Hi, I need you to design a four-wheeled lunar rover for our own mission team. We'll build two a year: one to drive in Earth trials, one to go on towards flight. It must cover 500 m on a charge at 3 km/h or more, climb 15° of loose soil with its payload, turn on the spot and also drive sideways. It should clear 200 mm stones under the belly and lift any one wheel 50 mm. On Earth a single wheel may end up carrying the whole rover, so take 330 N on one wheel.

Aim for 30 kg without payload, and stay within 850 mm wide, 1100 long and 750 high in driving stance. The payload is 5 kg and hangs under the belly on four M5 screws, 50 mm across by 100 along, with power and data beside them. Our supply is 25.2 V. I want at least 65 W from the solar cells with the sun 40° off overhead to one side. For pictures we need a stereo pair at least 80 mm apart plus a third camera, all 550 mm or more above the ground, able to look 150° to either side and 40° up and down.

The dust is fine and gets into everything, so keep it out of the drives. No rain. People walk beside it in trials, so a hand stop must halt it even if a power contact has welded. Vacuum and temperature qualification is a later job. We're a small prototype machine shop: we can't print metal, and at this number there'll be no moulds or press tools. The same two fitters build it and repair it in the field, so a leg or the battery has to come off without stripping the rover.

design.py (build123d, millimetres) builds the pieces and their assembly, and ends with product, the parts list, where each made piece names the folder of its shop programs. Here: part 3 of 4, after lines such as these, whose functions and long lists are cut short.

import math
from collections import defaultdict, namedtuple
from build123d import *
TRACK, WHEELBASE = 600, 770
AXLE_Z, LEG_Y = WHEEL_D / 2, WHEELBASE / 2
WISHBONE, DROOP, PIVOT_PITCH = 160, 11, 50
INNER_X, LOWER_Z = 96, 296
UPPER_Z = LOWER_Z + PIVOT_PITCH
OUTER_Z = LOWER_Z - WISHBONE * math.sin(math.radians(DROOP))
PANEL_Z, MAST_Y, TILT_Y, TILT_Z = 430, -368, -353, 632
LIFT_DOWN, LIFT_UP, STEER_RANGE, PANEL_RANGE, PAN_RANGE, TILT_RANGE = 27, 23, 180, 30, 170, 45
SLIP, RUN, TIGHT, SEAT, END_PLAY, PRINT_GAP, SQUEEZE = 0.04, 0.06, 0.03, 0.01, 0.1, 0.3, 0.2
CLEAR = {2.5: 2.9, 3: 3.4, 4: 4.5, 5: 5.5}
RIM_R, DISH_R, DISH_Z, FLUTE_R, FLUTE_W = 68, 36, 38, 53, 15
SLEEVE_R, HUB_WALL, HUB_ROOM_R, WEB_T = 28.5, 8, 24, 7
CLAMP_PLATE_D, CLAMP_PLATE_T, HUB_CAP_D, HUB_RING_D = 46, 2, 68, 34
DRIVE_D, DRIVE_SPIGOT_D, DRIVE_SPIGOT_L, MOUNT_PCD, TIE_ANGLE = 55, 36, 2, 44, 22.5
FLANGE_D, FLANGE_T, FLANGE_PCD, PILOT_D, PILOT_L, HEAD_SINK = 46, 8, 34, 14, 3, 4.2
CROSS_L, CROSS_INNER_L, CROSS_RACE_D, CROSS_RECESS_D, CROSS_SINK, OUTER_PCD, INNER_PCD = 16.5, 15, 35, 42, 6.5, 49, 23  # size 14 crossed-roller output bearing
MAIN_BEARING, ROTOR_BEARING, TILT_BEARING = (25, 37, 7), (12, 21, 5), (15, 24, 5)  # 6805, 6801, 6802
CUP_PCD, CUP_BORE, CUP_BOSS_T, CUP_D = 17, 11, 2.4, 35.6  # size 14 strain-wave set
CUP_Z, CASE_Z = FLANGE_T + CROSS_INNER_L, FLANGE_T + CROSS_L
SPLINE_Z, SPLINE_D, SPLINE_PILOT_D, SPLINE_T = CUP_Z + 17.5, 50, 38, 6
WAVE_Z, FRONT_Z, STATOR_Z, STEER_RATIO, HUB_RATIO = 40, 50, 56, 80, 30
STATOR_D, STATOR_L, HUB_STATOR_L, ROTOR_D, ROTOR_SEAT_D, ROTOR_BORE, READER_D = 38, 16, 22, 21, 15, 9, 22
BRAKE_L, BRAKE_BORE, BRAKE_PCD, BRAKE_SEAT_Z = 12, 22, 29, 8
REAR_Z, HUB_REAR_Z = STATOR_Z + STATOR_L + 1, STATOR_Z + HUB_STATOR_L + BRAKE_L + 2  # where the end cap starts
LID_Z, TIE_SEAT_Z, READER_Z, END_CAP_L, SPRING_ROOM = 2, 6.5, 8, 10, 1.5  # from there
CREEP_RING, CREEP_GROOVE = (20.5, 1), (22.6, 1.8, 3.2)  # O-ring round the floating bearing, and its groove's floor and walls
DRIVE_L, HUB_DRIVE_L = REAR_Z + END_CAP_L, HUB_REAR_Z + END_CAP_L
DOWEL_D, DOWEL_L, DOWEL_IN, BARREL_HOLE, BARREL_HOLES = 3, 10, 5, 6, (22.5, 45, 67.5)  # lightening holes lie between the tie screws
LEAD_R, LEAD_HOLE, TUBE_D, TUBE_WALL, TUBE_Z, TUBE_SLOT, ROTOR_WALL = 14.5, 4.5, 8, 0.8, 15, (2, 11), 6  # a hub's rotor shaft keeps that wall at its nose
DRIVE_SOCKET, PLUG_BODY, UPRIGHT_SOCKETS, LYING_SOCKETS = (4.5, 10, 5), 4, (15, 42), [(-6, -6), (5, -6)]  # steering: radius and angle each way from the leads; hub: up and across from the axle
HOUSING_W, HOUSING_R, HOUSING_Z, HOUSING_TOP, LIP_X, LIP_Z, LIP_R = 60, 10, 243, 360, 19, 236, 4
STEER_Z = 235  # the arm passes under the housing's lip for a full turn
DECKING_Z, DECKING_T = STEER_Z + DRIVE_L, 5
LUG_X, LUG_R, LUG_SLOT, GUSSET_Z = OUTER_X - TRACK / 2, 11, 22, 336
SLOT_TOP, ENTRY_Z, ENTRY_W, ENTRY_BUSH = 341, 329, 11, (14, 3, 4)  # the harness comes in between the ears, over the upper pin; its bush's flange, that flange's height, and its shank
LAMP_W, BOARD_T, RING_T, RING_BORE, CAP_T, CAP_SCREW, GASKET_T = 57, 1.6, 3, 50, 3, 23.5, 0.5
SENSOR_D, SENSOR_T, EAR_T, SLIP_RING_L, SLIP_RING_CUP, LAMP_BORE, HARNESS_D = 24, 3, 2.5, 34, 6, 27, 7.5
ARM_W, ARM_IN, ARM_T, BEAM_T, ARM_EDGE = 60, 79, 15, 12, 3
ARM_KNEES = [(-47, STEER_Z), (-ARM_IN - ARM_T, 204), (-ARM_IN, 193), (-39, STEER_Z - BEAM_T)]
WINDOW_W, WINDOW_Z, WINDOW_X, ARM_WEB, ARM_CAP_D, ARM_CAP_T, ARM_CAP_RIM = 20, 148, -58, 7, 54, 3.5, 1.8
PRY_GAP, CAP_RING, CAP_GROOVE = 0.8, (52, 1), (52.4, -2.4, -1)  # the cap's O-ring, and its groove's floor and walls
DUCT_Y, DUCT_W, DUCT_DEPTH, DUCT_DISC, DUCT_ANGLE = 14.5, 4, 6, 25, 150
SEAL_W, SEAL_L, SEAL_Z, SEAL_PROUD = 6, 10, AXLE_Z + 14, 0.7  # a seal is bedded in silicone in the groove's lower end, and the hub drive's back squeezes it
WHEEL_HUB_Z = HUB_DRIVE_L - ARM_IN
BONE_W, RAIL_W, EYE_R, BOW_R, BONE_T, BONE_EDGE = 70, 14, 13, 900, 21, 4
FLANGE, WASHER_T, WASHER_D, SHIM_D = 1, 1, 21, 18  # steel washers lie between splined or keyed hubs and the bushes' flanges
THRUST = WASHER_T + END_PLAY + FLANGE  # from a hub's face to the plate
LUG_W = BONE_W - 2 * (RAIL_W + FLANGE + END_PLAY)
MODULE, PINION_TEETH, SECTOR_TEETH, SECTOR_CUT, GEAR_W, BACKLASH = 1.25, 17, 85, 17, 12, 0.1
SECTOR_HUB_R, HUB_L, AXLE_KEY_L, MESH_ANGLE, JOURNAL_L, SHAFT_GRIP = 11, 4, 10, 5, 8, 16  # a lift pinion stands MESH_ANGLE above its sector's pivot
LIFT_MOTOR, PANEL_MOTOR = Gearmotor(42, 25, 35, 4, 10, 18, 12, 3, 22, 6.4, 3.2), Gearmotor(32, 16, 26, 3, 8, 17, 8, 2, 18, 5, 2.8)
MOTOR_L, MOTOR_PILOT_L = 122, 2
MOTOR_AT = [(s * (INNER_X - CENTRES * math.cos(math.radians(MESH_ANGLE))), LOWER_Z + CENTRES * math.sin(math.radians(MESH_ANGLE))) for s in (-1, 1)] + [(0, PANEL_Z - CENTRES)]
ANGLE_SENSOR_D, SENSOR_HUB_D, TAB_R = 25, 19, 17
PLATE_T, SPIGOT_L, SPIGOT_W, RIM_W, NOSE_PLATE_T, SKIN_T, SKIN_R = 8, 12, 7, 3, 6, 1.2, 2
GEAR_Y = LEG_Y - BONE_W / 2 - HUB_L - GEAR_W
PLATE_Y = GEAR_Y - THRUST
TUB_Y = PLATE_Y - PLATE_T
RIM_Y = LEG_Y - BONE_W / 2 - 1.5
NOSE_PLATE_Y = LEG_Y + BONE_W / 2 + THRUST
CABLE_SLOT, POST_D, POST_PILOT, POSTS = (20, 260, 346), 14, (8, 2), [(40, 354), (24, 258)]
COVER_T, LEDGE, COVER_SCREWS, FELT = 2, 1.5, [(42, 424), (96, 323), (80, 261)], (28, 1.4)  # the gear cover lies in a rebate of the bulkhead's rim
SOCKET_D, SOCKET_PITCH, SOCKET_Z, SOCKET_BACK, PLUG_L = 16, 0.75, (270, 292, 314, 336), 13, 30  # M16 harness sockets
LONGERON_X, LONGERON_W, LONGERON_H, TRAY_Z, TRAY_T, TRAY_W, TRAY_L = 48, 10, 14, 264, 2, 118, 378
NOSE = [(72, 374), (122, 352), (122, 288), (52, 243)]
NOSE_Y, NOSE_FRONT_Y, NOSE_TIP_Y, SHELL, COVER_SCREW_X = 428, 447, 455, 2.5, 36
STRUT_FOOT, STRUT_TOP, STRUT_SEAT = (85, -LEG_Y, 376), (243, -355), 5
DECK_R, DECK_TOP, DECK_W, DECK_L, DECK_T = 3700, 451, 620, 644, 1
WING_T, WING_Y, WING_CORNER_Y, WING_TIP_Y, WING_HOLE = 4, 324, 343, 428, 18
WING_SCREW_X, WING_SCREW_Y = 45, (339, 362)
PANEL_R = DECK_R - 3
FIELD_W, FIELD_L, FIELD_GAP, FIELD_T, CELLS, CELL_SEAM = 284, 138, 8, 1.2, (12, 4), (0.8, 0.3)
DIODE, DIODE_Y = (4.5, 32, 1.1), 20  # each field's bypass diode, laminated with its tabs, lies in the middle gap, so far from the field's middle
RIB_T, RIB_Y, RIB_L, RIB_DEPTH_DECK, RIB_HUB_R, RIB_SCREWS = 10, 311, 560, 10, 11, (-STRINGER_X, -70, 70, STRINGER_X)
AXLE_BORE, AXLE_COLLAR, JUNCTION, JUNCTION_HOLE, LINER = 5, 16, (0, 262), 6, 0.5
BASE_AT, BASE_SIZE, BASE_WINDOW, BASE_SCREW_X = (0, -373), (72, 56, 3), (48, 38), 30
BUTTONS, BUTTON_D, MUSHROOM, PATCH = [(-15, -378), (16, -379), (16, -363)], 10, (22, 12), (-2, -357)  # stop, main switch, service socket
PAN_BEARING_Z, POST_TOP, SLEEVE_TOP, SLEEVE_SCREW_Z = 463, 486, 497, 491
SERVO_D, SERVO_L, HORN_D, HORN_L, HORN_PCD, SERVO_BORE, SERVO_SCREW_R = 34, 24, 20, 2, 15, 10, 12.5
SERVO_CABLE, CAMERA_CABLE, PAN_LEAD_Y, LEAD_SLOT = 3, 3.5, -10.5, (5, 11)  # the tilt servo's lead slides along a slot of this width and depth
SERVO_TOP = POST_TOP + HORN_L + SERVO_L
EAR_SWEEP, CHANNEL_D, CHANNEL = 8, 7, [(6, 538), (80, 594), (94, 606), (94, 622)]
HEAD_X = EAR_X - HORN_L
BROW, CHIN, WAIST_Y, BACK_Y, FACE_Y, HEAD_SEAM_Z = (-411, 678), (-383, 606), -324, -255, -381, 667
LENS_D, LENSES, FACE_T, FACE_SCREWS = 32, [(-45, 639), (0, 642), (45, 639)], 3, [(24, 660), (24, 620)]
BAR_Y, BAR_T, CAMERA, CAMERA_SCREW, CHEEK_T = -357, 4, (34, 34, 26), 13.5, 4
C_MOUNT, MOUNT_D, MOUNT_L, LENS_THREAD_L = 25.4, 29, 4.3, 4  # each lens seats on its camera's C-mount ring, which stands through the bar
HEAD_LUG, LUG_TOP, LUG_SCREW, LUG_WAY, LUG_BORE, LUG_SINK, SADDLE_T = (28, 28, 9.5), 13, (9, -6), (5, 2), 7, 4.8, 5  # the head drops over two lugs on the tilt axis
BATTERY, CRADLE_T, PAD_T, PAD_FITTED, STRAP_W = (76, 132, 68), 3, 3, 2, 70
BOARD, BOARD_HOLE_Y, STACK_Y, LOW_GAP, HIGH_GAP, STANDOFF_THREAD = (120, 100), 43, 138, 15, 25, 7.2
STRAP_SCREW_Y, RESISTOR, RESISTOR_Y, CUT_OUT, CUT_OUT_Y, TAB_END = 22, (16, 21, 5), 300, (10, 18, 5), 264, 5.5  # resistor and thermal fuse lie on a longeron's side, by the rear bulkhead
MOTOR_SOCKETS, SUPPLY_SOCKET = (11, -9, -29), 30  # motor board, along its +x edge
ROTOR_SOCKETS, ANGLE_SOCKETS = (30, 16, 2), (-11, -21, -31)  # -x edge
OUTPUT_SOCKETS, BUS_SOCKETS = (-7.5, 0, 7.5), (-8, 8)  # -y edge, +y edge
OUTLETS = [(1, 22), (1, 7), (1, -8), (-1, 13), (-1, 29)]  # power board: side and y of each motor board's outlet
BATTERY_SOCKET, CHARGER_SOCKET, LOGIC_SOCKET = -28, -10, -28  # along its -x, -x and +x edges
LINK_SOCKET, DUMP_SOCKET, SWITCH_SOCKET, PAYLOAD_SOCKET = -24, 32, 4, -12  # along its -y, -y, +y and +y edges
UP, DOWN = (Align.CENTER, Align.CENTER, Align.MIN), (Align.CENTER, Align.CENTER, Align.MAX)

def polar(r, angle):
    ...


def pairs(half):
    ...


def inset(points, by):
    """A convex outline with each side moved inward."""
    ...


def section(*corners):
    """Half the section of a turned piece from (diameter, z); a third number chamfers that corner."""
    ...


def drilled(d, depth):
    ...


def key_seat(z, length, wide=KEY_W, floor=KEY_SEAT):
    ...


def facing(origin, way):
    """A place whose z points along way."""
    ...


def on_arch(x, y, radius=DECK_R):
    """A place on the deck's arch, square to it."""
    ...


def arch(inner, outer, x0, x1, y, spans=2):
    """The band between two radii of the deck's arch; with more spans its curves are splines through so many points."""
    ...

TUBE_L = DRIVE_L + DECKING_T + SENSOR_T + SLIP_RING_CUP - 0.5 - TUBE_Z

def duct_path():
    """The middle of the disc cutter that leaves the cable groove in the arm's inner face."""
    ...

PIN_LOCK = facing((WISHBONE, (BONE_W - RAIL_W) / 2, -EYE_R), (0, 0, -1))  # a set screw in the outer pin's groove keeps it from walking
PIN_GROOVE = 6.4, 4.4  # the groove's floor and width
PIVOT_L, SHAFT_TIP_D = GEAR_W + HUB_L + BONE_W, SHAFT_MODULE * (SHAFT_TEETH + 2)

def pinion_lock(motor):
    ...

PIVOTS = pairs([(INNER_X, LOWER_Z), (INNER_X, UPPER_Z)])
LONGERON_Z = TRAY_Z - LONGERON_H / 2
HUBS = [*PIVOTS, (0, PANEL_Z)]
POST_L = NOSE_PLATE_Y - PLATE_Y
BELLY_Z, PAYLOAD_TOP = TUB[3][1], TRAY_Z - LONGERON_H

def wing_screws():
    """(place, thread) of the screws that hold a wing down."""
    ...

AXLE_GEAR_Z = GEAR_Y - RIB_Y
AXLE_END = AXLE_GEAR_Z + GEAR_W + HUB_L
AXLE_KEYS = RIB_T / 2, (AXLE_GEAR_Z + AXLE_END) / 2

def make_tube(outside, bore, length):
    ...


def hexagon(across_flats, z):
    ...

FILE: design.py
def make_gearmotor(motor):
    d, pilot, bore = motor.d, motor.pilot - SLIP, motor.shaft + 0.1
    with BuildPart() as case:
        revolve(section((0, -MOTOR_L), (d, -MOTOR_L, 1), (d, -101), (d - 2, -101), (d - 2, -2 * d), (d, -2 * d), (d, 0, 0.5), (pilot, 0), (pilot, MOTOR_PILOT_L, 0.3), (bore, MOTOR_PILOT_L), (bore, -12), (0, -12)), Axis.Z)
        with PolarLocations(motor.pcd / 2, 4, 45):
            drilled(motor.screw, 10)
    return case.part


def make_gearmotor_shaft(motor):
    start, long, d = GEAR_Y - TUB_Y, GEAR_W + motor.hub_l, motor.shaft - TIGHT
    with BuildPart() as shaft:
        revolve(section((0, -11.9), (d, -11.9), (d, start + long, 0.4), (0, start + long)), Axis.Z)
        with Locations((0, motor.shaft / 2 - 0.5, start + GEAR_W)):
            Box(motor.shaft, 1, long, align=(Align.CENTER, Align.MIN, Align.MIN), mode=Mode.SUBTRACT)
        extrude(key_seat(start + long / 2, motor.key_l, motor.key_w, motor.key_seat), motor.key_w, mode=Mode.SUBTRACT)
    return shaft.part


def make_angle_sensor():
    foot = -THRUST
    with BuildPart() as sensor:
        with Locations((0, 0, 0.3)):
            add(make_tube(ANGLE_SENSOR_D, SENSOR_HUB_D + 0.2, GEAR_W - 2))
        with Locations((TAB_R - 1.2, 0, foot)):
            Box(10, 8, SENSOR_T, align=UP)
        with Locations((TAB_R, 0, foot + SENSOR_T)):
            drilled(CLEAR[3], SENSOR_T)
    return sensor.part


def make_sensor_hub(bore):
    long = GEAR_W + HUB_L
    with BuildPart() as hub:
        revolve(section((0, 0), (SENSOR_HUB_D, 0), (SENSOR_HUB_D, GEAR_W - 1), (2 * SECTOR_HUB_R, GEAR_W - 1), (2 * SECTOR_HUB_R, long, 0.3), (0, long)), Axis.Z)
        bore(long)
    return hub.part


def make_harness_socket():
    """z = 0 is the panel's outer face; a rib in its mouth keys the plug."""
    with BuildPart() as socket:
        revolve(section((0, -SOCKET_BACK), (13, -SOCKET_BACK), (13, -8), (SOCKET_D, -8), (SOCKET_D, 0), (20, 0), (20, 2, 0.3), (SOCKET_D, 2), (SOCKET_D, 10, 0.4), (12, 10), (12, 3), (0, 3)), Axis.Z)
        with Locations((6, 0, 3)):
            Box(2, 2, 7, align=UP)
    return socket.part


def make_socket_mate(length):
    """A plug with its coupling nut and boot, or cut short a dust cap."""
    boot = [(15, 12), (15, length - 6), (HARNESS_D + 3, length)] if length > 12 else []
    with BuildPart() as mate:
        revolve(section((0, 10), (SOCKET_D, 10), (SOCKET_D, 3), (19, 3, 0.5), (19, 12, 0.5), *boot, (0, length)), Axis.Z)
    return mate.part


def make_tab_part(wide, long, high):
    """The braking resistor or its thermal fuse: one screw holds it, and its leads leave toward +y."""
    with BuildPart() as part:
        with Locations((0, long / 2 - TAB_END)):
            Box(wide, long, high, align=UP)
        with Locations((0, 0, high)):
            drilled(CLEAR[3], high)
    return part.part


def make_servo():
    with BuildPart() as servo:
        revolve(section((HORN_D + 0.4, HORN_L), (SERVO_D, HORN_L, 0.5), (SERVO_D, HORN_L + SERVO_L, 0.5), (SERVO_BORE, HORN_L + SERVO_L), (SERVO_BORE, 12.2), (HORN_D + 0.4, 12.2)), Axis.Z)
        with Locations(*((s * SERVO_SCREW_R, 0, HORN_L + SERVO_L) for s in (-1, 1))):
            drilled(3, 7)
    return servo.part


def make_servo_output():
    with BuildPart() as horn:
        add(make_tube(HORN_D, SERVO_BORE, 12))
        with Locations(Rot(0, 180, 0)), PolarLocations(HORN_PCD / 2, 3, 90):
            drilled(2.5, 6)
    return horn.part


def make_camera():
    """z points back from its front wall."""
    with BuildPart() as camera:
        Box(*CAMERA, align=UP)
        fillet(camera.edges().filter_by(Axis.Z), 2)
        Cylinder(MOUNT_D / 2, MOUNT_L, align=DOWN)
        with Locations(facing((0, 0, -MOUNT_L), (0, 0, -1))):
            drilled(C_MOUNT, LENS_THREAD_L + 2)
        with Locations(Rot(0, 180, 0)), GridLocations(2 * CAMERA_SCREW, 2 * CAMERA_SCREW, 2, 2):
            drilled(3, 6)
    return camera.part


def make_lens():
    long = BAR_Y + BAR_T - MOUNT_L - FACE_Y - 3.5
    with BuildPart() as lens:
        revolve(section((0, -LENS_THREAD_L), (C_MOUNT, -LENS_THREAD_L, 0.4), (C_MOUNT, 0), (LENS_D - 1, 0), (LENS_D - 1, 8), (LENS_D, 8), (LENS_D, long, 0.5), (LENS_D - 5, long), (LENS_D - 9, long - 4), (0, long - 4)), Axis.Z)
        with Locations((0, 0, long - 26)):
            Sphere(24.5, arc_size1=65, align=None)
    return lens.part


def make_solar_field():
    face, start, (columns, rows), (seam, deep) = PANEL_R + DECK_T + FIELD_T, FIELD_GAP / 2, CELLS, CELL_SEAM
    with BuildPart() as field:
        extrude(arch(face - FIELD_T, face, start, start + FIELD_W, 0), FIELD_L / 2, both=True)
        for k in range(1, rows):  # seams between the cells
            extrude(arch(face - deep, face + 1, 0, FIELD_W + FIELD_GAP, FIELD_L * (k / rows - 0.5)), seam / 2, both=True, mode=Mode.SUBTRACT)
        with Locations(*(on_arch(start + FIELD_W * k / columns, 0, face - deep / 2) for k in range(1, columns))):
            Box(seam, FIELD_L, 1, align=UP, mode=Mode.SUBTRACT)
    return field.part


def make_block(wide, long, high):
    with BuildPart() as block:
        Box(wide, long, high, align=UP)
        fillet(block.edges().filter_by(Axis.Z), 2)
    return block.part


def make_diode():
    with BuildPart() as diode:
        Box(*DIODE, align=UP)
    return diode.part


def make_battery():
    """Seven by four 18650 cells between two end plates."""
    wide, long, high = BATTERY
    with BuildPart() as battery:
        with GridLocations(wide / 4, long / 7, 4, 7):
            Cylinder(9, high, align=UP)
        with Locations((0, 0, 0), (0, 0, high - 8)):
            Box(wide, long, 8, align=UP)
    return battery.part


def make_module(high, fins):
    """A cased unit on a plate with the boards' hole pattern."""
    with BuildPart() as unit:
        Box(2 * LONGERON_X + 10, 2 * BOARD_HOLE_Y + 10, BOARD_T, align=UP)
        Box(2 * LONGERON_X - 14, 2 * BOARD_HOLE_Y + 4, high, align=UP)
        with Locations((0, 0, BOARD_T)), GridLocations(2 * LONGERON_X, 2 * BOARD_HOLE_Y, 2, 2):
            drilled(3.2, BOARD_T)
        with Locations((0, 0, high)), GridLocations(7, 0, fins, 1):
            Box(4, 2 * BOARD_HOLE_Y + 4, 5, align=DOWN, mode=Mode.SUBTRACT)
    return unit.part


def make_standoff(length, stud):
    with BuildPart() as standoff:
        extrude(hexagon(5.5, 0), length)
        Cylinder(1.5, stud, align=DOWN)
        with Locations((0, 0, length)):
            drilled(3, STANDOFF_THREAD)
    return standoff.part


def make_button(*head):
    with BuildPart() as button:
        revolve(section((0, -18), (8.5, -18), (8.5, -8), (BUTTON_D, -8), (BUTTON_D, 0), (13, 0), (13, 1.5, 0.5), (9, 1.5), *(head or [(9, 2.5, 0.5), (0, 2.5)])), Axis.Z)
    return button.part


def make_stop_button():
    """Its head stands clear above the other controls, for a palm."""
    d, high = MUSHROOM
    return make_button((9, high - 5), (d, high - 5, 0.5), (d, high - 2), (d - 8, high), (0, high))


# ---------------------------------------------------------------- where each copy goes, what holds it, and in which order
places, bodies = defaultdict(list), defaultdict(list, frame=[])
joins, joints, loops, couples, drives, cables, wheels = [], [], [], [], [], [], []
BLACK, RED, SIGNAL, BLUE, YELLOW = "black rubber", "red plastic", "white plastic", "blue plastic", "yellow plastic"
X, Y, Z, FLIP, ORIGIN = Vector(1, 0, 0), Vector(0, 1, 0), Vector(0, 0, 1), Rot(180, 0, 0), Location()


def put(piece, at, body="frame"):
    places[piece].append(at)
    bodies[body].append(name := f"{piece}-{len(places[piece])}")
    return name


def spot(at, point=(0, 0, 0)):
    return [round(v, 3) for v in (at * Pos(*point)).position]


def heading(at, way):
    return [round(v, 4) for v in ((at * Pos(*way)).position - at.position).normalized()]


def step(copies, at=ORIGIN, way=Z, travel=60):
    return {"put": [copies] if isinstance(copies, str) else list(copies), "from": heading(at, way), "travel": travel}


def group(name, steps, at, way, travel):
    return [{"group": name, "steps": steps}, step("@" + name, at, way, travel)]


def screws(piece, ats, body="frame"):
    """Steps that drive these screws, each along its own z."""
    ways = defaultdict(list)
    for at in ats:
        ways[tuple(heading(at, Z))].append(put(piece, at, body))
    long = float(piece.rpartition("x")[2])
    return [{"put": names, "from": list(way), "travel": long + 2} for way, names in ways.items()]


def circle(at, pcd, count, start=0, z=0):
    return [at * Pos(*polar(pcd / 2, start + 360 * k / count), z) for k in range(count)]


def fixed(piece, at, body, to, how):
    joins.append([name := put(piece, at, body), to, how])
    return name


def bearing(size, at, shaft, housing):
    """Both rings of a bearing; shaft and housing are (copy, body, join)."""
    return [fixed(f"{ring} ring {size}", at, body, copy, how) for ring, (copy, body, how) in (("Inner", shaft), ("Outer", housing))]


def hinge(name, on, moves, at, axis, *limits):
    joints.append({"name": name, "type": "hinge", "on": on, "moves": moves, "at": spot(at), "axis": list(axis), **({"range": [-limits[0], limits[-1]]} if limits else {})})


def on(body, at, *points):
    """Cable points on one body; three more numbers give a point's direction."""
    return [(body, Vector(spot(at, p[:3])), Vector(heading(at, p[3:])) if p[3:] else None) for p in points]


def bent(body, at, d, *corners):
    """Cable points along straight runs between these corners, with bends of three diameters."""
    ring = [Vector(spot(at, corner)) for corner in corners]
    ways = [(b - a).normalized() for a, b in zip(ring, ring[1:])]
    points = [(body, ring[0], ways[0])]
    for p, u, v in zip(ring[1:], ways, ways[1:]):
        reach = 3.1 * d * math.tan(math.radians(u.get_angle(v)) / 2)
        points += [(body, p - u * reach, u), (body, p + v * reach, v)] if reach > 0.5 else [(body, p, (u + v).normalized())]
    return [*points, (body, ring[-1], ways[-1])]


def cable(d, *stretches, finish="light grey plastic"):
    points, through = [p for stretch in stretches for p in stretch], []
    for k, (body, p, way) in enumerate(points):
        chords = [(b[1] - a[1]).normalized() for a, b in zip(points[max(k - 1, 0):k + 1], points[max(k - 1, 0) + 1:k + 2])]
        through.append([body, list(p), [round(v, 3) for v in way or sum(chords, Vector()).normalized()]])
    cables.append({"d": d, "finish": finish, "through": through})


def lead(d, finish, *corners, body="frame", at=ORIGIN):
    cable(d, bent(body, at, d, *corners), finish=finish)


def drive_sockets(hub):
    """The power socket and the signal socket on an end cap's back: upright in the steering housing, and lying in the hub, with their mouths toward the cable."""
    top, (r, angle) = END_CAP_L + DRIVE_SPIGOT_L, UPRIGHT_SOCKETS
    if hub:
        return [Rot(0, 0, 45) * Plane((*xy, top + DRIVE_SOCKET[0] / 2), x_dir=Z, z_dir=Y).location for xy in LYING_SOCKETS]
    return [Rot(0, 0, s * angle) * Pos(r, 0, top) for s in (1, -1)]

def wire_drive(back, case, hub):
    """Three phase wires, and in a hub the brake's two, rise straight through the end cap's sleeve as the cap goes on; the sockets are soldered to them afterwards."""
    (power, signal), top, stator = drive_sockets(hub), END_CAP_L + DRIVE_SPIGOT_L, STATOR_Z + (HUB_STATOR_L - HUB_REAR_Z if hub else STATOR_L - REAR_Z)
    for k, (d, start) in enumerate([(1.1, stator)] * 3 + [(0.7, -2)] * 2 * hub):
        x, y = polar(0.95, 72 * k)
        tail = [spot(power, (1.2, 1.7 * (k - 2), z)) for z in (-4, 0)] if hub else [spot(power, (1.2 * (1 - k), -DRIVE_SOCKET[1] / 2, 2.4))]
        lead(d, RED, (LEAD_R + x, y, start), (LEAD_R + x, y, tail[0][2]), *tail, body=case, at=back)
    corners = [(-DRIVE_SOCKET[0] / 2, -2, -2.3), (0, -2, -2.3), (0, -2, 0)] if hub else [(-6, 0, READER_Z + BOARD_T - top), (-6, 0, 1), (-DRIVE_SOCKET[0] / 2, 0, 1)]
    lead(0.6, SIGNAL, *corners, body=case, at=back * signal)


def actuator(name, at, case, output, axis, limits, speed, hub=False):
    """One hollow actuator with its joint, gearing and drive; gives its steps, and the one that plugs it in.
    Steering: 0.031 N m an ampere, 80:1 and 70 % give 5 N m at 2.9 A and 8.5 at 5 A.
    Hub: 0.06 N m an ampere and 30:1 give the same at 4 and 6.75 A, and full speed at 2610 rpm and 16.4 V; its brake holds 7.5 N m at the wheel."""
    up, rotor, kind = lambda z: at * Pos(0, 0, z), name + " rotor", lambda piece: "Hub " + piece.lower() if hub else piece
    rear, ratio, tie = (HUB_REAR_Z, HUB_RATIO, 65) if hub else (REAR_Z, STEER_RATIO, 45)
    housing, shaft, flexspline = put("Output housing", at, case), put("Output shaft", at, output), put(kind("Flexspline"), up(CUP_Z), output)
    gear_end = [
        step(housing), step([put("Crossed-roller outer ring", up(FLANGE_T), case), put("Crossed-roller inner ring", up(FLANGE_T), output)], at, -Z, 20),
        *screws("Cap screw M3x16", [p * FLIP for p in circle(at, OUTER_PCD, 8, z=FLANGE_T + CROSS_SINK)], case), step(shaft, at, -Z),
        *screws("Cap screw M4x10", [p * FLIP for p in circle(at, INNER_PCD, 6, 30, HEAD_SINK)], output), step(flexspline, at),
        *screws("Cap screw M3x8", circle(at, CUP_PCD, 6, z=CUP_Z + CUP_BOSS_T), output), step(put(kind("Circular spline"), up(SPLINE_Z), case), at)]
    if not hub:
        gear_end += [step(fixed("Shaft sleeve", at, output, shaft, "press"), at, -Z, 25), step(fixed("Cable tube", up(TUBE_Z), output, shaft, "glue"), at)]
    back = up(rear)
    motor, cap, spindle = put(kind("Motor housing"), at, case), put("End cap", back, case), put(kind("Rotor shaft"), at, rotor)
    stator, magnets = fixed(kind("Stator"), up(STATOR_Z), case, motor, "glue"), fixed(kind("Rotor"), up(STATOR_Z + 2), rotor, spindle, "glue")
    wave = fixed(kind("Wave generator"), up(WAVE_Z), rotor, spindle, "press")
    front = bearing(6801, up(FRONT_Z), (spindle, rotor, "press"), (motor, case, "glue"))
    floating = [fixed("Inner ring 6801", back, rotor, spindle, "press"), put("Outer ring 6801", back, case)]
    spindle_steps = [step(spindle), step(magnets, at), step(front, at, -Z), step(floating, at), step(fixed(kind("Encoder magnet"), up(rear + READER_Z - 2.5), rotor, spindle, "glue"), at)]
    reader = fixed(kind("Encoder reader"), up(rear + READER_Z), case, cap, "glue")
    cap_steps = [
        step(cap), step(fixed("Dowel", back * Pos(MOUNT_PCD / 2, 0, END_CAP_L - DOWEL_IN), case, cap, "press"), at, Z, 12), step(fixed("Lead sleeve", back * Pos(LEAD_R, 0), case, cap, "press"), at), step(reader, at),
        step(put("Wave spring", up(rear + ROTOR_BEARING[2]), case), at, -Z, 12), step(fixed("Bearing O-ring", up(rear + sum(CREEP_GROOVE[1:]) / 2), case, floating[1], "press"), at, -Z, 6)]
    if hub:
        spindle_steps.insert(2, step(fixed("Brake hub", up(rear - BRAKE_L + 1), rotor, spindle, "glue"), at))
        cap_steps += [step(put("Brake", back, case), at, -Z, 20), *screws("Cap screw M2.5x12", circle(back, BRAKE_PCD, 2, 90, BRAKE_SEAT_Z), case)]
    motor_end = [
        step(motor), step(stator, at), *group(name + " spindle", spindle_steps, at, Z, 80), step(wave, at, -Z), step(put("Shaft circlip", up(WAVE_Z - 1.05), rotor), at, -Z, 10),
        *group(name + " end cap", cap_steps, at, Z, 30)]
    seats = [back * p for p in drive_sockets(hub)]
    sockets = [fixed("Drive socket", p, case, reader if hub else cap, "glue") for p in seats]
    plugs = [fixed("Drive plug", p, case, s, "press") for p, s in zip(seats, sockets)]
    plugging = {"put": plugs, "path": [[3 * v for v in heading(seats[0], Z)], [20 * v for v in heading(at, Z)]]} if hub else step(plugs, at, Z, 50)
    wire_drive(back, case, hub)
    hinge(name, case, output, at, axis, *limits)
    hinge(rotor, case, rotor, at, axis)
    couples.append({"follows": rotor, "drive": name, "ratio": -ratio, "between": [wave, flexspline], "unit": True})
    drives.append({"joint": name, "by": [stator, magnets], "rated": 5, "peak": 8.5, "speed": speed, **({"brake": True} if hub else {})})
    return [*gear_end, *group(name + " motor", motor_end, at, Z, 100), *screws(f"Cap screw M3x{tie}", circle(back, MOUNT_PCD, 4, TIE_ANGLE, TIE_SEAT_Z), case), step(sockets, at, Z, 10)], plugging


def gear_drive(joint, centre, size, toward, end, bulkhead, sector, axis, rated, peak):
    """A braked gearmotor in the bulkhead of that end (-1 front, 1 rear), and its pinion; gives their steps.
    At 5:1 and 95 % a lift's 15 N m gives 71, and 107 briefly. The panel's could give 38; its bridge measures the phase currents and holds it to the torques named."""
    body, (x, z), kind = joint + " pinion", centre, lambda piece: piece if size is LIFT_MOTOR else "Panel " + piece.lower()
    at = Plane((x, end * TUB_Y, z), x_dir=X, z_dir=end * Y).location
    turned = Plane((x, end * TUB_Y, z), x_dir=toward, z_dir=end * Y).location
    gear = turned * Pos(0, 0, GEAR_Y - TUB_Y)
    motor, pinion = [put(kind("Gearmotor"), at), put(kind("Gearmotor shaft"), turned, body)], put(kind("Pinion"), gear, body)
    hinge(body, "frame", body, at, axis)
    couples.append({"follows": body, "drive": joint, "ratio": -SECTOR_TEETH / PINION_TEETH, "between": [pinion, sector]})
    drives.append({"joint": joint, "by": motor, "rated": rated, "peak": peak, "speed": 5, "brake": True})
    return [step(motor, at, -Z), *screws(f"Flat screw M{size.screw}x{PLATE_T + 2 * size.screw}", circle(at, size.pcd, 4, 45, PLATE_T)),
            step(fixed(kind("Pinion bush"), at * Pos(0, 0, MOTOR_PILOT_L), "frame", bulkhead, "glue"), at),
            step(put(kind("Pinion key"), gear * Pos(0, 0, (GEAR_W + size.hub_l) / 2), body), gear, X, 4), step(pinion, at), *screws("Set screw M4x5", [gear * pinion_lock(size) * Pos(0, 0, (size.shaft - size.hub_d) / 2 + 4.5)], body)]


def angle_sensor(pieces, at, tab, body):
    """Its hub turns with the shaft; one screw through its tab keeps its case still."""
    case = Plane(at.position, x_dir=tab, z_dir=heading(at, Z)).location
    return [step([put(pieces[0], case), put(pieces[1], at, body)], at, Z, 110), *screws("Cap screw M3x8", [case * Pos(TAB_R, 0, SENSOR_T - THRUST)])]


def leg(side, end, bulkhead):
    """One corner; gives the steps on its bulkhead, and those that build it and slide it onto its two shafts."""
    name = ("front " if end < 0 else "rear ") + ("left" if side > 0 else "right")
    knuckle, arm, wheel, lower, upper = (f"{name} {part}" for part in ("housing", "arm", "tyre", "lower wishbone", "upper wishbone"))
    facing_out = Rot(0, 0, 90 - 90 * side)
    at = Pos(side * TRACK / 2, end * LEG_Y) * facing_out
    up, axis = lambda z: at * Pos(0, 0, z), (0, -side, 0)
    bones = [Pos(side * INNER_X, end * LEG_Y, z) * facing_out * Rot(0, DROOP, 0) for z in (LOWER_Z, UPPER_Z)]
    hinge(name + " lift", "frame", lower, bones[0], axis, LIFT_DOWN, LIFT_UP)
    hinge(name + " upper pivot", "frame", upper, bones[1], axis, LIFT_DOWN, LIFT_UP)
    hinge(name + " outer pivot", lower, knuckle, bones[0] * Pos(WISHBONE, 0), axis, LIFT_UP, LIFT_DOWN)
    loops.append({"between": [upper, knuckle], "at": spot(bones[1], (WISHBONE, 0, 0)), "axis": list(axis)})

    housing = put("Steering housing", at, knuckle)
    steps = [step(housing), step(fixed("Entry grommet", at * facing((-HOUSING_W / 2, 0, ENTRY_Z), -X), knuckle, housing, "press"), at, -X, 30)]
    for s in (-1, 1):
        seats = [at * facing((LUG_X, s * LUG_W / 2, z), -s * Y) for z in (OUTER_Z, OUTER_Z + PIVOT_PITCH)]
        steps.append(step([fixed("Pivot bush", seat, knuckle, housing, "press") for seat in seats], at, s * Y, 20))
    steering, steering_plugs = actuator(name + " steering", up(STEER_Z), knuckle, arm, (0, 0, 1), [STEER_RANGE], 60)
    lid = HOUSING_TOP + RING_T + 2 * GASKET_T
    floor, corners = DECKING_Z + DECKING_T, [Pos(s * CAP_SCREW, s * CAP_SCREW, lid + CAP_T) for s in (-1, 1)]
    steps += [
        *group(name + " steering drive", steering, at, -Z, 140), *screws("Cap screw M4x12", circle(at, MOUNT_PCD, 4, 45, floor), knuckle), steering_plugs,
        step([put("Steering encoder", up(floor), knuckle), put("Steering encoder hub", up(floor + 0.6), arm)]),
        step([put("Slip ring", up(floor + SENSOR_T), knuckle), put("Slip ring rotor", up(floor + SENSOR_T), arm)]),
        *screws("Cap screw M3x10", circle(at, MOUNT_PCD, 2, 90, floor + SENSOR_T + EAR_T), knuckle), step(put("Lamp board", up(HOUSING_TOP - BOARD_T), knuckle)),
        step(put("Housing gasket", up(HOUSING_TOP), knuckle)), step(put("Light ring", up(HOUSING_TOP + GASKET_T), knuckle)),
        step(put("Housing gasket", up(lid - GASKET_T), knuckle)), step(put("Housing cap", up(lid), knuckle)), *screws("Flat screw M3x14", [at * c for c in corners], knuckle)]
    for bone, body in ((bones[1], upper), (bones[0], lower)):
        wishbone = put("Wishbone", bone, body)
        pin = put("Outer pin", bone * facing((WISHBONE, -BONE_W / 2, 0), Y), body)
        steps += [step(wishbone, bone, -X), step(pin, bone, Y, 80), step(put("Set screw M4x5", bone * PIN_LOCK * Pos(0, 0, PIN_GROOVE[0] / 2 + 5 - EYE_R), body), bone, -Z, EYE_R)]

    hub = at * Plane((WHEEL_HUB_Z, 0, AXLE_Z), x_dir=(0, -1, 1), z_dir=-X).location
    rim, back = hub * FLIP * Pos(0, 0, -WHEEL_HUB_Z), hub * Pos(0, 0, HUB_DRIVE_L + ARM_T)
    hub_drive, hub_plugs = actuator(name + " wheel", hub, arm, wheel, (1, 0, 0), [], 522, hub=True)
    crank, tyre_copy, cap, seat = put("Wheel arm", at, arm), put("Wheel", rim, wheel), put("Arm cap", back, arm), WHEEL_HUB_Z + HUB_WALL
    ring = fixed("Cap O-ring", back * Pos(0, 0, sum(CAP_GROOVE[1:]) / 2), arm, crank, "press")
    limiters = [fixed("Limiter sleeve", p, wheel, tyre_copy, "press") for p in circle(rim, FLANGE_PCD, 6, z=WHEEL_HUB_Z)]
    wheels.append([name + " wheel", tyre_copy])
    steps += [
        step(crank, at, -Z), *screws("Cap screw M4x14", circle(up(STEER_Z - BEAM_T + HEAD_SINK) * FLIP, FLANGE_PCD, 6), arm),
        step(fixed("Groove seal", at * Pos(-ARM_IN - DUCT_DEPTH / 2, DUCT_Y, SEAL_Z), arm, crank, "glue"), at, X, 10),
        *group(name + " hub drive", hub_drive, at, X, 130), *screws("Cap screw M4x14", circle(hub, MOUNT_PCD, 4, 45, HUB_DRIVE_L + ARM_WEB), arm), hub_plugs,
        *group(name + " arm cap", [step(cap), step(ring, hub, -Z, 5)], hub, Z, 20), *group(name + " rim", [step(tyre_copy), step(limiters, rim)], rim, Z, 160),
        step(put("Clamp plate", rim * Pos(0, 0, seat), wheel), rim), *screws("Cap screw M4x16", circle(rim, FLANGE_PCD, 6, z=seat + CLAMP_PLATE_T), wheel),
        step(put("Hub cap", rim * Pos(0, 0, DISH_Z), wheel), rim)]

    x, z = polar(1, -MESH_ANGLE)
    along = Vector(side * x, 0, z)
    driven, sensed = (Plane((side * INNER_X, end * GEAR_Y, z), x_dir=along, z_dir=end * Y).location for z in (LOWER_Z, UPPER_Z))
    sector = put("Sector", driven * Rot(0, 0, 180), lower)
    washers = lambda z: step([put("Thrust washer", p * Pos(0, 0, z), body) for p, body in ((driven, lower), (sensed, upper))], driven, Z, 20)
    on_bulkhead = [*gear_drive(name + " lift", MOTOR_AT[side > 0], LIFT_MOTOR, -along, end, bulkhead, sector, axis, 70, 105),
                   washers(-WASHER_T), step([put("Pivot shaft", driven, lower), put("Pivot shaft", sensed, upper)], driven, Z, 20), step(sector, driven, Z, 110), *angle_sensor(("Angle sensor", "Sensor hub"), sensed, Z, upper)]
    wire_leg(side, end, at, bones[1], upper, knuckle, arm)
    return on_bulkhead, [*group(name + " leg", steps, ORIGIN, end * Y, 120), washers(PIVOT_L)]


FRONT_STACK = [("Computer", 0), ("Motor board", HIGH_GAP), ("Motor board", LOW_GAP), ("Motor board", LOW_GAP)]  # each with the standoff below it
REAR_STACK = [("Solar charger", 0), ("Power board", HIGH_GAP), ("Motor board", HIGH_GAP), ("Motor board", LOW_GAP)]
PLUGGED, SWITCH_CABLE = 8, 5.5  # how far a power plug reaches in over a board's edge; the cable to the switch plate
EDGE_X, NEAR_Y, FAR_Y, MOTOR_BACK_Y, KNOT_Y = BOARD[0] / 2, STACK_Y - BOARD[1] / 2, STACK_Y + BOARD[1] / 2, TUB_Y - MOTOR_L, 244


def end_of(end):
    """Front or rear, drawn as the front."""
    return Rot(0, 0, 90 + 90 * end)


def socket_z(end, tier):
    """The height of the sockets on a board of that end's stack."""
    return TRAY_Z + TRAY_T + sum(gap + BOARD_T for _, gap in (FRONT_STACK if end < 0 else REAR_STACK)[:tier + 1]) + 3


def inlet(end, tier, kind, n):
    """The last corners of a lead to a motor board's socket: a lane beside the board, or the way in from its outer edge."""
    z = socket_z(end, tier)
    if kind == "output":
        return [(OUTPUT_SOCKETS[n], -FAR_Y - 7, z), (OUTPUT_SOCKETS[n], -FAR_Y, z)]
    x, y = {"phases": (EDGE_X + 15 - 3 * n, MOTOR_SOCKETS[n]), "rotor": (2 * n - EDGE_X - 16, ROTOR_SOCKETS[n]), "angle": (2 * n - EDGE_X - 10, ANGLE_SOCKETS[n])}[kind]
    return [(x, -FAR_Y - 7, z), (x, y - STACK_Y, z), (EDGE_X - PLUGGED if kind == "phases" else -EDGE_X, y - STACK_Y, z)]


def fan_out(end, tier, start, *sockets, phases=2.5, signals=1.5):
    """Leads of these diameters that run through these corners and over the lift motors to sockets of a motor board."""
    for kind, n in sockets:
        way, (x, _, z) = inlet(end, tier, kind, n), start[-1]
        over = [(way[0][0], 28 - KNOT_Y - 4 * (3 - tier), max(way[0][2], 330))] * (kind != "output")
        lead(*((phases, BLACK) if kind == "phases" else (signals, SIGNAL)), *start, (x, 12 - KNOT_Y, z), *over, *way, at=end_of(end))


def trunk(end, d, finish, z, knot, x=0):
    """From the back of a socket in the gear cover to where its leads part."""
    lead(d, finish, (x, SOCKET_BACK - RIM_Y, z), (x, -310, z), (knot[0], -262, knot[2]), knot, at=end_of(end))


def wire_leg(side, end, at, bone, upper, knuckle, arm):
    """A leg takes the three bridges of one motor board: wheel, steering, lift."""
    s, here = -side * end, end_of(end)
    tier, z, knot = (1 if end < 0 else 2) + (s > 0), SOCKET_Z[2 + (s > 0)], (10 * s, -KNOT_Y, 334)
    trunk(end, HARNESS_D, BLACK, z, knot)
    fan_out(end, tier, [knot], *((kind, n) for kind in ("phases", "rotor", "output") for n in (0, 1)), ("angle", 1))
    fan_out(end, tier, [(s * 87.4, -339, 355), (s * 72, -339, 367), (s * 28, -339, 367), (s * 6, -339, 341.5), (s * 6, -KNOT_Y, 341.5)], ("angle", 2))
    x, z_motor = MOTOR_AT[s > 0]
    for kind, d, finish, above in (("phases", 2, BLACK, 0), ("rotor", 1.5, SIGNAL, 8), ("output", 1.5, SIGNAL, -8)):
        lead(d, finish, (x, -MOTOR_BACK_Y, z_motor + above), (x, -FAR_Y - 7, z_motor + above), *inlet(end, tier, kind, 2), at=here)

    # The harness passes over both upper pivots, so that one span gives what the other takes, and lies in a loose bow between the wishbone's rails
    out, wall, bow = -RIM_Y - PLUG_L - 3.1 * HARNESS_D, -HOUSING_W / 2, side * end
    fork = (wall + ENTRY_BUSH[2], 0, ENTRY_Z)
    cable(HARNESS_D, bent("frame", here, HARNESS_D, (0, -RIM_Y - PLUG_L, z), (0, out, z), (s * 52, out, 344), (s * 80, out, 355))[1:],
          on(upper, bone, (36, 15 * bow, 10, 1, -0.1 * bow, -0.2), (100, -9 * bow, 6, 1, 0, 0), (122, -6 * bow, 7, 1, 0.17 * bow, 0.1)), on(knuckle, at, (wall - ENTRY_BUSH[1], 0, ENTRY_Z, 1, 0, 0), (*fork, 1, 0, 0)))
    floor, mouth = DECKING_Z + DECKING_T, (0, 0, DRIVE_SOCKET[2] + PLUG_BODY)
    for d, finish, *corners in (
            (DUCT_W, BLACK, (-SENSOR_D / 2, 0, ENTRY_Z)), (1.5, RED, (-17, 0, ENTRY_Z), (-17, 0, HOUSING_TOP - BOARD_T)),
            (1.2, SIGNAL, (-21, 0, ENTRY_Z), (-15, -10, floor + 1.5), (-10, -6.7, floor + 1.5))):
        lead(d, finish, fork, *corners, body=knuckle, at=at)
    for (d, finish), seat in zip(((2.5, RED), (1.5, SIGNAL)), drive_sockets(False)):  # round the slip ring, and down into the plugs
        x, y, top = spot(Pos(0, 0, STEER_Z + REAR_Z) * seat, mouth)
        lead(d, finish, fork, (-19, 0, ENTRY_Z), (-13, 1.6 * y, top + 11), (0, 2 * y, top + 14), (x, y, top + 14), (x, y, top), body=knuckle, at=at)
    _, _, knee, under = ARM_KNEES
    (x0, run), (x1, z1) = inset([(0, under[1]), under, knee, (-ARM_IN, AXLE_Z), (0, AXLE_Z)], -DUCT_DEPTH / 2)[1:3]
    split = (x1, DUCT_Y, SEAL_Z - 3)
    lead(DUCT_W, BLACK, (0, 0, STEER_Z + TUBE_Z + TUBE_L), (0, 0, run), (duct_path()[0][0], DUCT_Y, run), (x0, DUCT_Y, run), (x1, DUCT_Y, z1), split, body=arm, at=at)
    for (d, finish), (up, y) in zip(((2.5, RED), (1.5, SIGNAL)), LYING_SOCKETS):
        x = -ARM_IN - DRIVE_SPIGOT_L - DRIVE_SOCKET[0] / 2
        lead(d, finish, split, (x, DUCT_Y, AXLE_Z + up), (x, y + mouth[2], AXLE_Z + up), body=arm, at=at)


def riser(z, x, y=MAST_Y, start=0):
    """The corners of a cable from its plug on the gear cover, round the legs' plugs and up into the pylon."""
    out = z / 4 - 478
    return [(start, -RIM_Y - PLUG_L, z), (start, out, z), (x, out, 342), (x, y, 374)]


def wire_supply():
    power, rear, plug = socket_z(1, 1), end_of(1), EDGE_X - PLUGGED
    lead(6, RED, (-BATTERY[0] / 2, 50, power + 14), (-92, 50, power + 6), (-92, STACK_Y + BATTERY_SOCKET, power), (-plug, STACK_Y + BATTERY_SOCKET, power))
    for (s, y), tier, lane in zip(OUTLETS, (1, 2, 3, 2, 3), (94, 88, 82, 84, 90)):
        z, there = socket_z(-s, tier), s * (SUPPLY_SOCKET - STACK_Y)
        between = [(lane, 40, power), (lane, -60, z), (lane, there, z)] if s > 0 else [(8 * tier - 100, there, z)]
        lead(4.5, RED, (s * plug, STACK_Y + y, power), (s * lane, STACK_Y + y, power), *between, (s * plug, there, z))
    y = STACK_Y + CHARGER_SOCKET
    lead(3.5, RED, (-plug, y, power), (-76, y, power), (-76, y, 274), (-41, y, 274))
    lead(3, RED, (plug, STACK_Y + LOGIC_SOCKET, power), (72, STACK_Y + LOGIC_SOCKET, power), (72, 70, 276), (72, -125, 276), (41, -125, 276))
    x, legs, tails = LONGERON_X + (LONGERON_W + RESISTOR[2]) / 2, RESISTOR_Y + TAB_END - RESISTOR[1], CUT_OUT_Y - TAB_END + CUT_OUT[1]
    fork, over = (x, CUT_OUT_Y - 16, LONGERON_Z), LONGERON_Z + RESISTOR[0] / 2 - 1
    clear = TRAY_W / 2 + 7  # the resistor's lead drops upright, well outside the tray's cut edge
    lead(2.6, RED, (DUMP_SOCKET, NEAR_Y + PLUGGED, power), (DUMP_SOCKET, 78, power), (clear, 78, power), (clear, 78, LONGERON_Z), (clear, 210, LONGERON_Z), (x, 236, LONGERON_Z), fork)
    lead(1.3, RED, fork, (x, CUT_OUT_Y - TAB_END, LONGERON_Z))  # the thermal fuse lies in series with the resistor
    lead(1.3, RED, (x, tails, LONGERON_Z - 3), (x, legs, LONGERON_Z - 3))
    lead(1.3, BLACK, fork, (x, fork[1] + 8, over), (x, legs, over))
    lead(2.5, RED, (PAYLOAD_SOCKET, FAR_Y, power), (PAYLOAD_SOCKET, FAR_Y + 8, power), (-5, 212, LONGERON_Z), (0, 0, LONGERON_Z), (0, 0, BELLY_Z + SOCKET_BACK))
    cable(3.5, on("panel", ORIGIN, (JUNCTION[0], JUNCTION[1] + 15, 445, 0, 1, -0.2), (0, RIB_Y - 6, PANEL_Z, 0, 1, 0), (0, RIB_Y + AXLE_END + 3, PANEL_Z, 0, 1, 0)),
          bent("frame", rear, 3.5, (-4, MAST_Y, PANEL_Z - 16), *riser(SOCKET_Z[0], -4)[::-1]), finish=RED)
    lead(3.5, RED, (0, RIM_Y - SOCKET_BACK, SOCKET_Z[0]), (0, STACK_Y + 45, SOCKET_Z[0]))


def wire_control():
    (left, right), plug = BUS_SOCKETS, NEAR_Y + PLUGGED / 2
    chain = [((left, 45 - STACK_Y, 279), (left, -plug, socket_z(-1, 1))), *(((x, -plug, socket_z(-1, k)), (x, -plug, socket_z(-1, k + 1))) for k, x in ((1, right), (2, left))),
             ((left, plug, socket_z(1, 3)), (left, plug, socket_z(1, 2))), ((right, plug, socket_z(1, 2)), (LINK_SOCKET, plug, socket_z(1, 1)))]
    for a, b in chain:  # the bus goes on from board to board
        y = math.copysign(NEAR_Y - 11, b[1])
        lead(2.5, BLUE, a, (a[0], y, a[2]), (b[0], y, b[2]), b)
    arch_up = lambda s: [(right, s * plug, socket_z(s, 3)), (right, s * (NEAR_Y - 11), socket_z(s, 3)), (right, s * (NEAR_Y - 11), 380)]
    lead(2.5, BLUE, *arch_up(-1), *arch_up(1)[::-1])

    high = MOTOR_AT[2][1] + 8  # the panel's leads pass over the battery to the top board in front
    for kind, d, finish, x, lane in (("phases", 2, BLACK, 3, 79), ("rotor", 1.5, SIGNAL, -3, -79)):
        _, (_, y, z), socket = inlet(-1, 3, kind, 2)
        lead(d, finish, (x, MOTOR_BACK_Y, high), (x, -70, high), (0.9 * lane, y + 24, z + 10), (lane, y, z), socket)
    way = inlet(-1, 3, "output", 2)
    lead(1.5, SIGNAL, (0, MOTOR_BACK_Y, high), (0, -150, high), (*way[0][:2], high), *way)
    fan_out(-1, 3, [(10.8, -341, PANEL_Z - 6.3), (24, -341, 414), (20, -341, 380), (0, -341, MOTOR_AT[2][1]), (0, -KNOT_Y, MOTOR_AT[2][1])], ("angle", 2))

    knot, under, rear = (0, -KNOT_Y, SOCKET_Z[1]), DECK_TOP + BASE_SIZE[2] - 18, end_of(1)  # switch plate
    fork = (4, MAST_Y, 400)
    lead(SWITCH_CABLE, YELLOW, *riser(SOCKET_Z[1], 4), fork, at=rear)
    for (x, y), finish in zip(BUTTONS, (YELLOW, YELLOW, BLUE)):
        lead(2, finish, fork, (4, MAST_Y, 408), (x, y, 424), (x, y, under), at=rear)
    lead(1.8, BLACK, fork, (4, MAST_Y, 408), (12, -366, 425), (*PATCH, 445), (*PATCH, DECK_TOP + BASE_SIZE[2]), at=rear)
    lead(SWITCH_CABLE, YELLOW, (0, SOCKET_BACK - RIM_Y, SOCKET_Z[1]), knot, at=rear)
    lead(3, YELLOW, (0, KNOT_Y, knot[2]), (0, 225, knot[2]), (SWITCH_SOCKET, 205, socket_z(1, 1)), (SWITCH_SOCKET, FAR_Y - PLUGGED, socket_z(1, 1)))
    for x, d, finish in ((6, 2, BLUE), (9, 1.8, BLACK)):
        lead(d, finish, (0, KNOT_Y, knot[2]), (0, 232, knot[2]), (x, 214, LONGERON_Z), (x, -212, LONGERON_Z), (x, -212, 276), (x, -STACK_Y - 45, 276))


def wire_mast():
    """Three cables rise side by side through the pan servo: the cameras' goes on in the right arm of the neck, the tilt servo's in the left, and the pan servo's parts above it."""
    for n, x in enumerate((-SERVO_CABLE / 2, SERVO_CABLE / 2)):
        knot = (x, -KNOT_Y, 340)
        trunk(-1, SERVO_CABLE, BLACK, SOCKET_Z[1], knot, x)
        fan_out(-1, 3, [knot], *((kind, n) for kind in ("phases", "rotor", "angle")), phases=1.3, signals=1.3)
    lead(CAMERA_CABLE, BLACK, (0, SOCKET_BACK - RIM_Y, SOCKET_Z[0]), (0, -STACK_Y - 45, SOCKET_Z[0]))
    aside, ahead, behind, above = HEAD_X - HEAD_LUG[2] + 2.5, TILT_Y - 1, BAR_Y + BAR_T + CAMERA[2], SERVO_TOP + 1
    fork = (-52, behind + 15, TILT_Z)
    rise = lambda d, z, start, x, y: bent("frame", ORIGIN, d, *riser(z, x, y, start), (x, y, POST_TOP - 10))
    for s, d, z, start in ((-1, CAMERA_CABLE, SOCKET_Z[0], 0), (1, SERVO_CABLE, SOCKET_Z[1], SERVO_CABLE / 2)):
        (x, y), (_, b, c, last) = (2 * s, MAST_Y + 1), [(s * x, TILT_Y, z) for x, z in CHANNEL]
        ear = [(last[0], ahead, TILT_Z), (-82, ahead, TILT_Z)] if s < 0 else [(last[0], TILT_Y, TILT_Z - SERVO_D / 2)]
        arm = bent("neck", ORIGIN, d, (x, y, above), (x, y, 522), (s * 3, TILT_Y, CHANNEL[0][1] - 2), b, c, *ear)
        eyes = bent("head", ORIGIN, d, (-79, ahead, TILT_Z), (-aside, ahead, TILT_Z), (-aside, *fork[1:]), fork) if s < 0 else []
        cable(d, rise(d, z, start, x, y), arm, eyes, finish=BLACK)
    y = MAST_Y - 2.3
    cable(SERVO_CABLE, rise(SERVO_CABLE, SOCKET_Z[1], -SERVO_CABLE / 2, -1, y), on("neck", ORIGIN, (-1, y, above, 0, 0, 1)), finish=BLACK)
    for x in (-1.5, 0, 1.5):
        lead(1.3, BLACK, (-1, y, above), (-1, y, above + 5), (x, MAST_Y + PAN_LEAD_Y, above + 5), (x, MAST_Y + PAN_LEAD_Y, SERVO_TOP), body="neck")
    for x, z in LENSES:
        lead(1.5, BLACK, fork, (x, fork[1], TILT_Z), (x, behind, TILT_Z), body="head")


def socket(at, panel, mate):
    """Steps that fit a harness socket with its nut in a panel of that thickness, and the step that screws on its plug or cap."""
    return [step(put("Harness socket", at), at, Z, 20), step(put("Socket nut", at * Pos(0, 0, -panel)), at, -Z, 15)], step(put(mate, at), at, Z, 12)

def frame_end(end):
    """Front or rear: gives the bulkhead's group, the steps that close its gear room and hang the legs on it, those that add the panel's rib, and those that cover it."""
    name, at = "front" if end < 0 else "rear", end_of(end)
    bulkhead, plate_at = put("Bulkhead", at), at * Pos(0, -NOSE_PLATE_Y)
    bushes = lambda y, way, holder: [fixed("Pivot bush", at * facing((x, y, z), way), "frame", holder, "press") for x, z in PIVOTS]
    posts = [at * facing((x, -PLATE_Y, z), -Y) for x, z in pairs(POSTS)]
    axle_at = Plane((0, end * RIB_Y, PANEL_Z), x_dir=Z, z_dir=end * Y).location
    gear_at = axle_at * Pos(0, 0, AXLE_GEAR_Z)
    base = [step(bulkhead), step(bushes(-PLATE_Y, Y, bulkhead), at, -Y, 20), step(fixed("Panel bush", at * facing((0, -PLATE_Y, PANEL_Z), Y), "frame", bulkhead, "press"), at, -Y, 30)]
    clip = lambda z, way: step(put("Shaft circlip", axle_at * Pos(0, 0, z), "panel"), axle_at, way, 10)
    key = lambda z, s: put("Short key", axle_at * Pos(0, 0, z) * Rot(0, 0, 90 - 90 * s), "panel")
    axle = put("Panel axle", axle_at, "panel")
    keyed = [step(axle), *(step(key(AXLE_KEYS[0], s), way=s * Z, travel=10) for s in (-1, 1))]
    hanging = [*group(name + " axle", keyed, axle_at, -Z, 50), step(put("Thrust shim", gear_at * Pos(0, 0, -WASHER_T), "panel"), axle_at, Z, 30),
               *({"put": [key(AXLE_KEYS[1], s)], "path": [[0, 0, 3 * s], [0, 30 * end, 0]]} for s in (-1, 1))]
    if end > 0:
        sector = put("Panel sector", gear_at * Rot(0, 0, 180), "panel")
        keyed.append(step(fixed("Axle sleeve", axle_at * Pos(0, 0, -3), "panel", axle, "press"), axle_at))
        base += gear_drive("panel", MOTOR_AT[2], PANEL_MOTOR, -Z, end, bulkhead, sector, (0, 1, 0), 8, 12)
        hanging.append(step(sector, axle_at, Z, 30))
    else:
        hanging += angle_sensor(("Panel sensor", "Panel sensor hub"), gear_at, -Z, "panel")
        base.append(step(put("Grommet", facing((0, -TUB_Y, MOTOR_AT[2][1]), -Y)), way=Y, travel=15))
    legs = [leg(side, end, bulkhead) for side in (-1, 1)]
    base += [*legs[0][0], *legs[1][0], step([put("Frame post", p) for p in posts], at, -Y), *screws("Cap screw M5x18", [p * Pos(0, 0, -PLATE_T) * FLIP for p in posts])]

    lid, plate, outside = put("Gear cover", at), put("Nose plate", plate_at), lambda x, z: at * facing((x, -RIM_Y, z), -Y)
    sockets = [socket(outside(0, z), COVER_T, "Harness plug") for z in SOCKET_Z]
    closed = [step(lid), *(s for fitting, _ in sockets for s in fitting), step([fixed("Felt ring", outside(*xz), "frame", lid, "glue") for xz in HUBS], at, -Y, 20)]
    hanging += [*group(name + " gear cover", closed, at, -Y, 120), *screws("Button screw M3x8", [outside(*xz) for xz in pairs(COVER_SCREWS)]), clip(AXLE_END + 0.05, Z),
                *legs[0][1], *legs[1][1], *(plug for _, plug in sockets),
                *group(name + " nose plate", [step(plate), step(bushes(-NOSE_PLATE_Y, -Y, plate), at, Y, 20)], at, -Y, 30),
                *screws("Cap screw M5x16", [p * Pos(0, 0, POST_L + NOSE_PLATE_T) for p in posts])]
    rib = [step(put("Panel rib", at * Pos(0, -RIB_Y), "panel"), axle_at, -Z, 20), clip(-1.05, -Z)]

    def insert(place, holder):
        return step(fixed("Insert", at * place, "frame", holder, "press"), at * place, Z, 10)

    cover, under = put("Nose cover", at), NOSE[3][1] - 0.6
    seats = [p for s in (-1, 1) for p in (Pos(s * STRUT_FOOT[0], *STRUT_FOOT[1:]), on_arch(s * WING_SCREW_X, -WING_SCREW_Y[1], DECK_R - WING_T))]
    shell = [step(cover), *(insert(p, cover) for p in seats), step(fixed("Nose panel", at, "frame", cover, "glue"), at, -Y, 20)]
    covering = [*group(name + " nose", shell, at, -Y, 130),
                *screws("Button screw M3x10", [at * Pos(s * COVER_SCREW_X, -NOSE_PLATE_Y - NOSE_PLATE_T / 2, under) * FLIP for s in (-1, 1)])]
    for s, piece in ((1, "Left strut"), (-1, "Right strut")):
        strut = put(piece, at)
        covering += [*group(f"{name} {piece.lower()}", [step(strut), insert(on_arch(s * STRUT_TOP[0], STRUT_TOP[1], DECK_R - WING_T), strut)], at, (s, 0, 1), 30),
                     *screws("Cap screw M3x10", [at * Pos(s * STRUT_FOOT[0], STRUT_FOOT[1], STRUT_FOOT[2] + STRUT_SEAT)])]
    wing, later = mast() if end < 0 else (antenna_base(at), [])
    covering += [*group(name + " wing", wing, ORIGIN, Z, 40), *screws("Flat screw M4x12", [at * p for p, m in wing_screws() if m == 4]),
                 *screws("Flat screw M3x10", [at * p for p, m in wing_screws() if m == 3]), *later]
    longerons = screws("Flat screw M5x20", [at * facing((x, -PLATE_Y, z), -Y) for x, z in pairs([(LONGERON_X, LONGERON_Z)])])
    return [*group(name + " bulkhead", base, at, -Y, 140), *longerons], hanging, rib, covering


def antenna_base(at):
    top = at * Pos(0, 0, DECK_TOP + BASE_SIZE[2])
    wing, base = put("Rear wing", at), put("Antenna base", at * Pos(0, 0, DECK_TOP))
    buttons = [put(piece, top * Pos(*xy)) for piece, xy in zip(("Stop button", "Main switch", "Service socket"), BUTTONS)]
    nuts = [put("Panel nut", top * Pos(*xy, -BASE_SIZE[2])) for xy in BUTTONS]
    return [step(wing), *group("switch plate", [step(base), step(buttons), step(nuts, way=-Z, travel=20)], ORIGIN, Z, 30),
            *screws("Flat screw M3x8", [top * Pos(s * BASE_SCREW_X, BASE_AT[1]) for s in (-1, 1)]),
            step(fixed("Patch antenna", top * Pos(*PATCH), "frame", base, "glue"))]
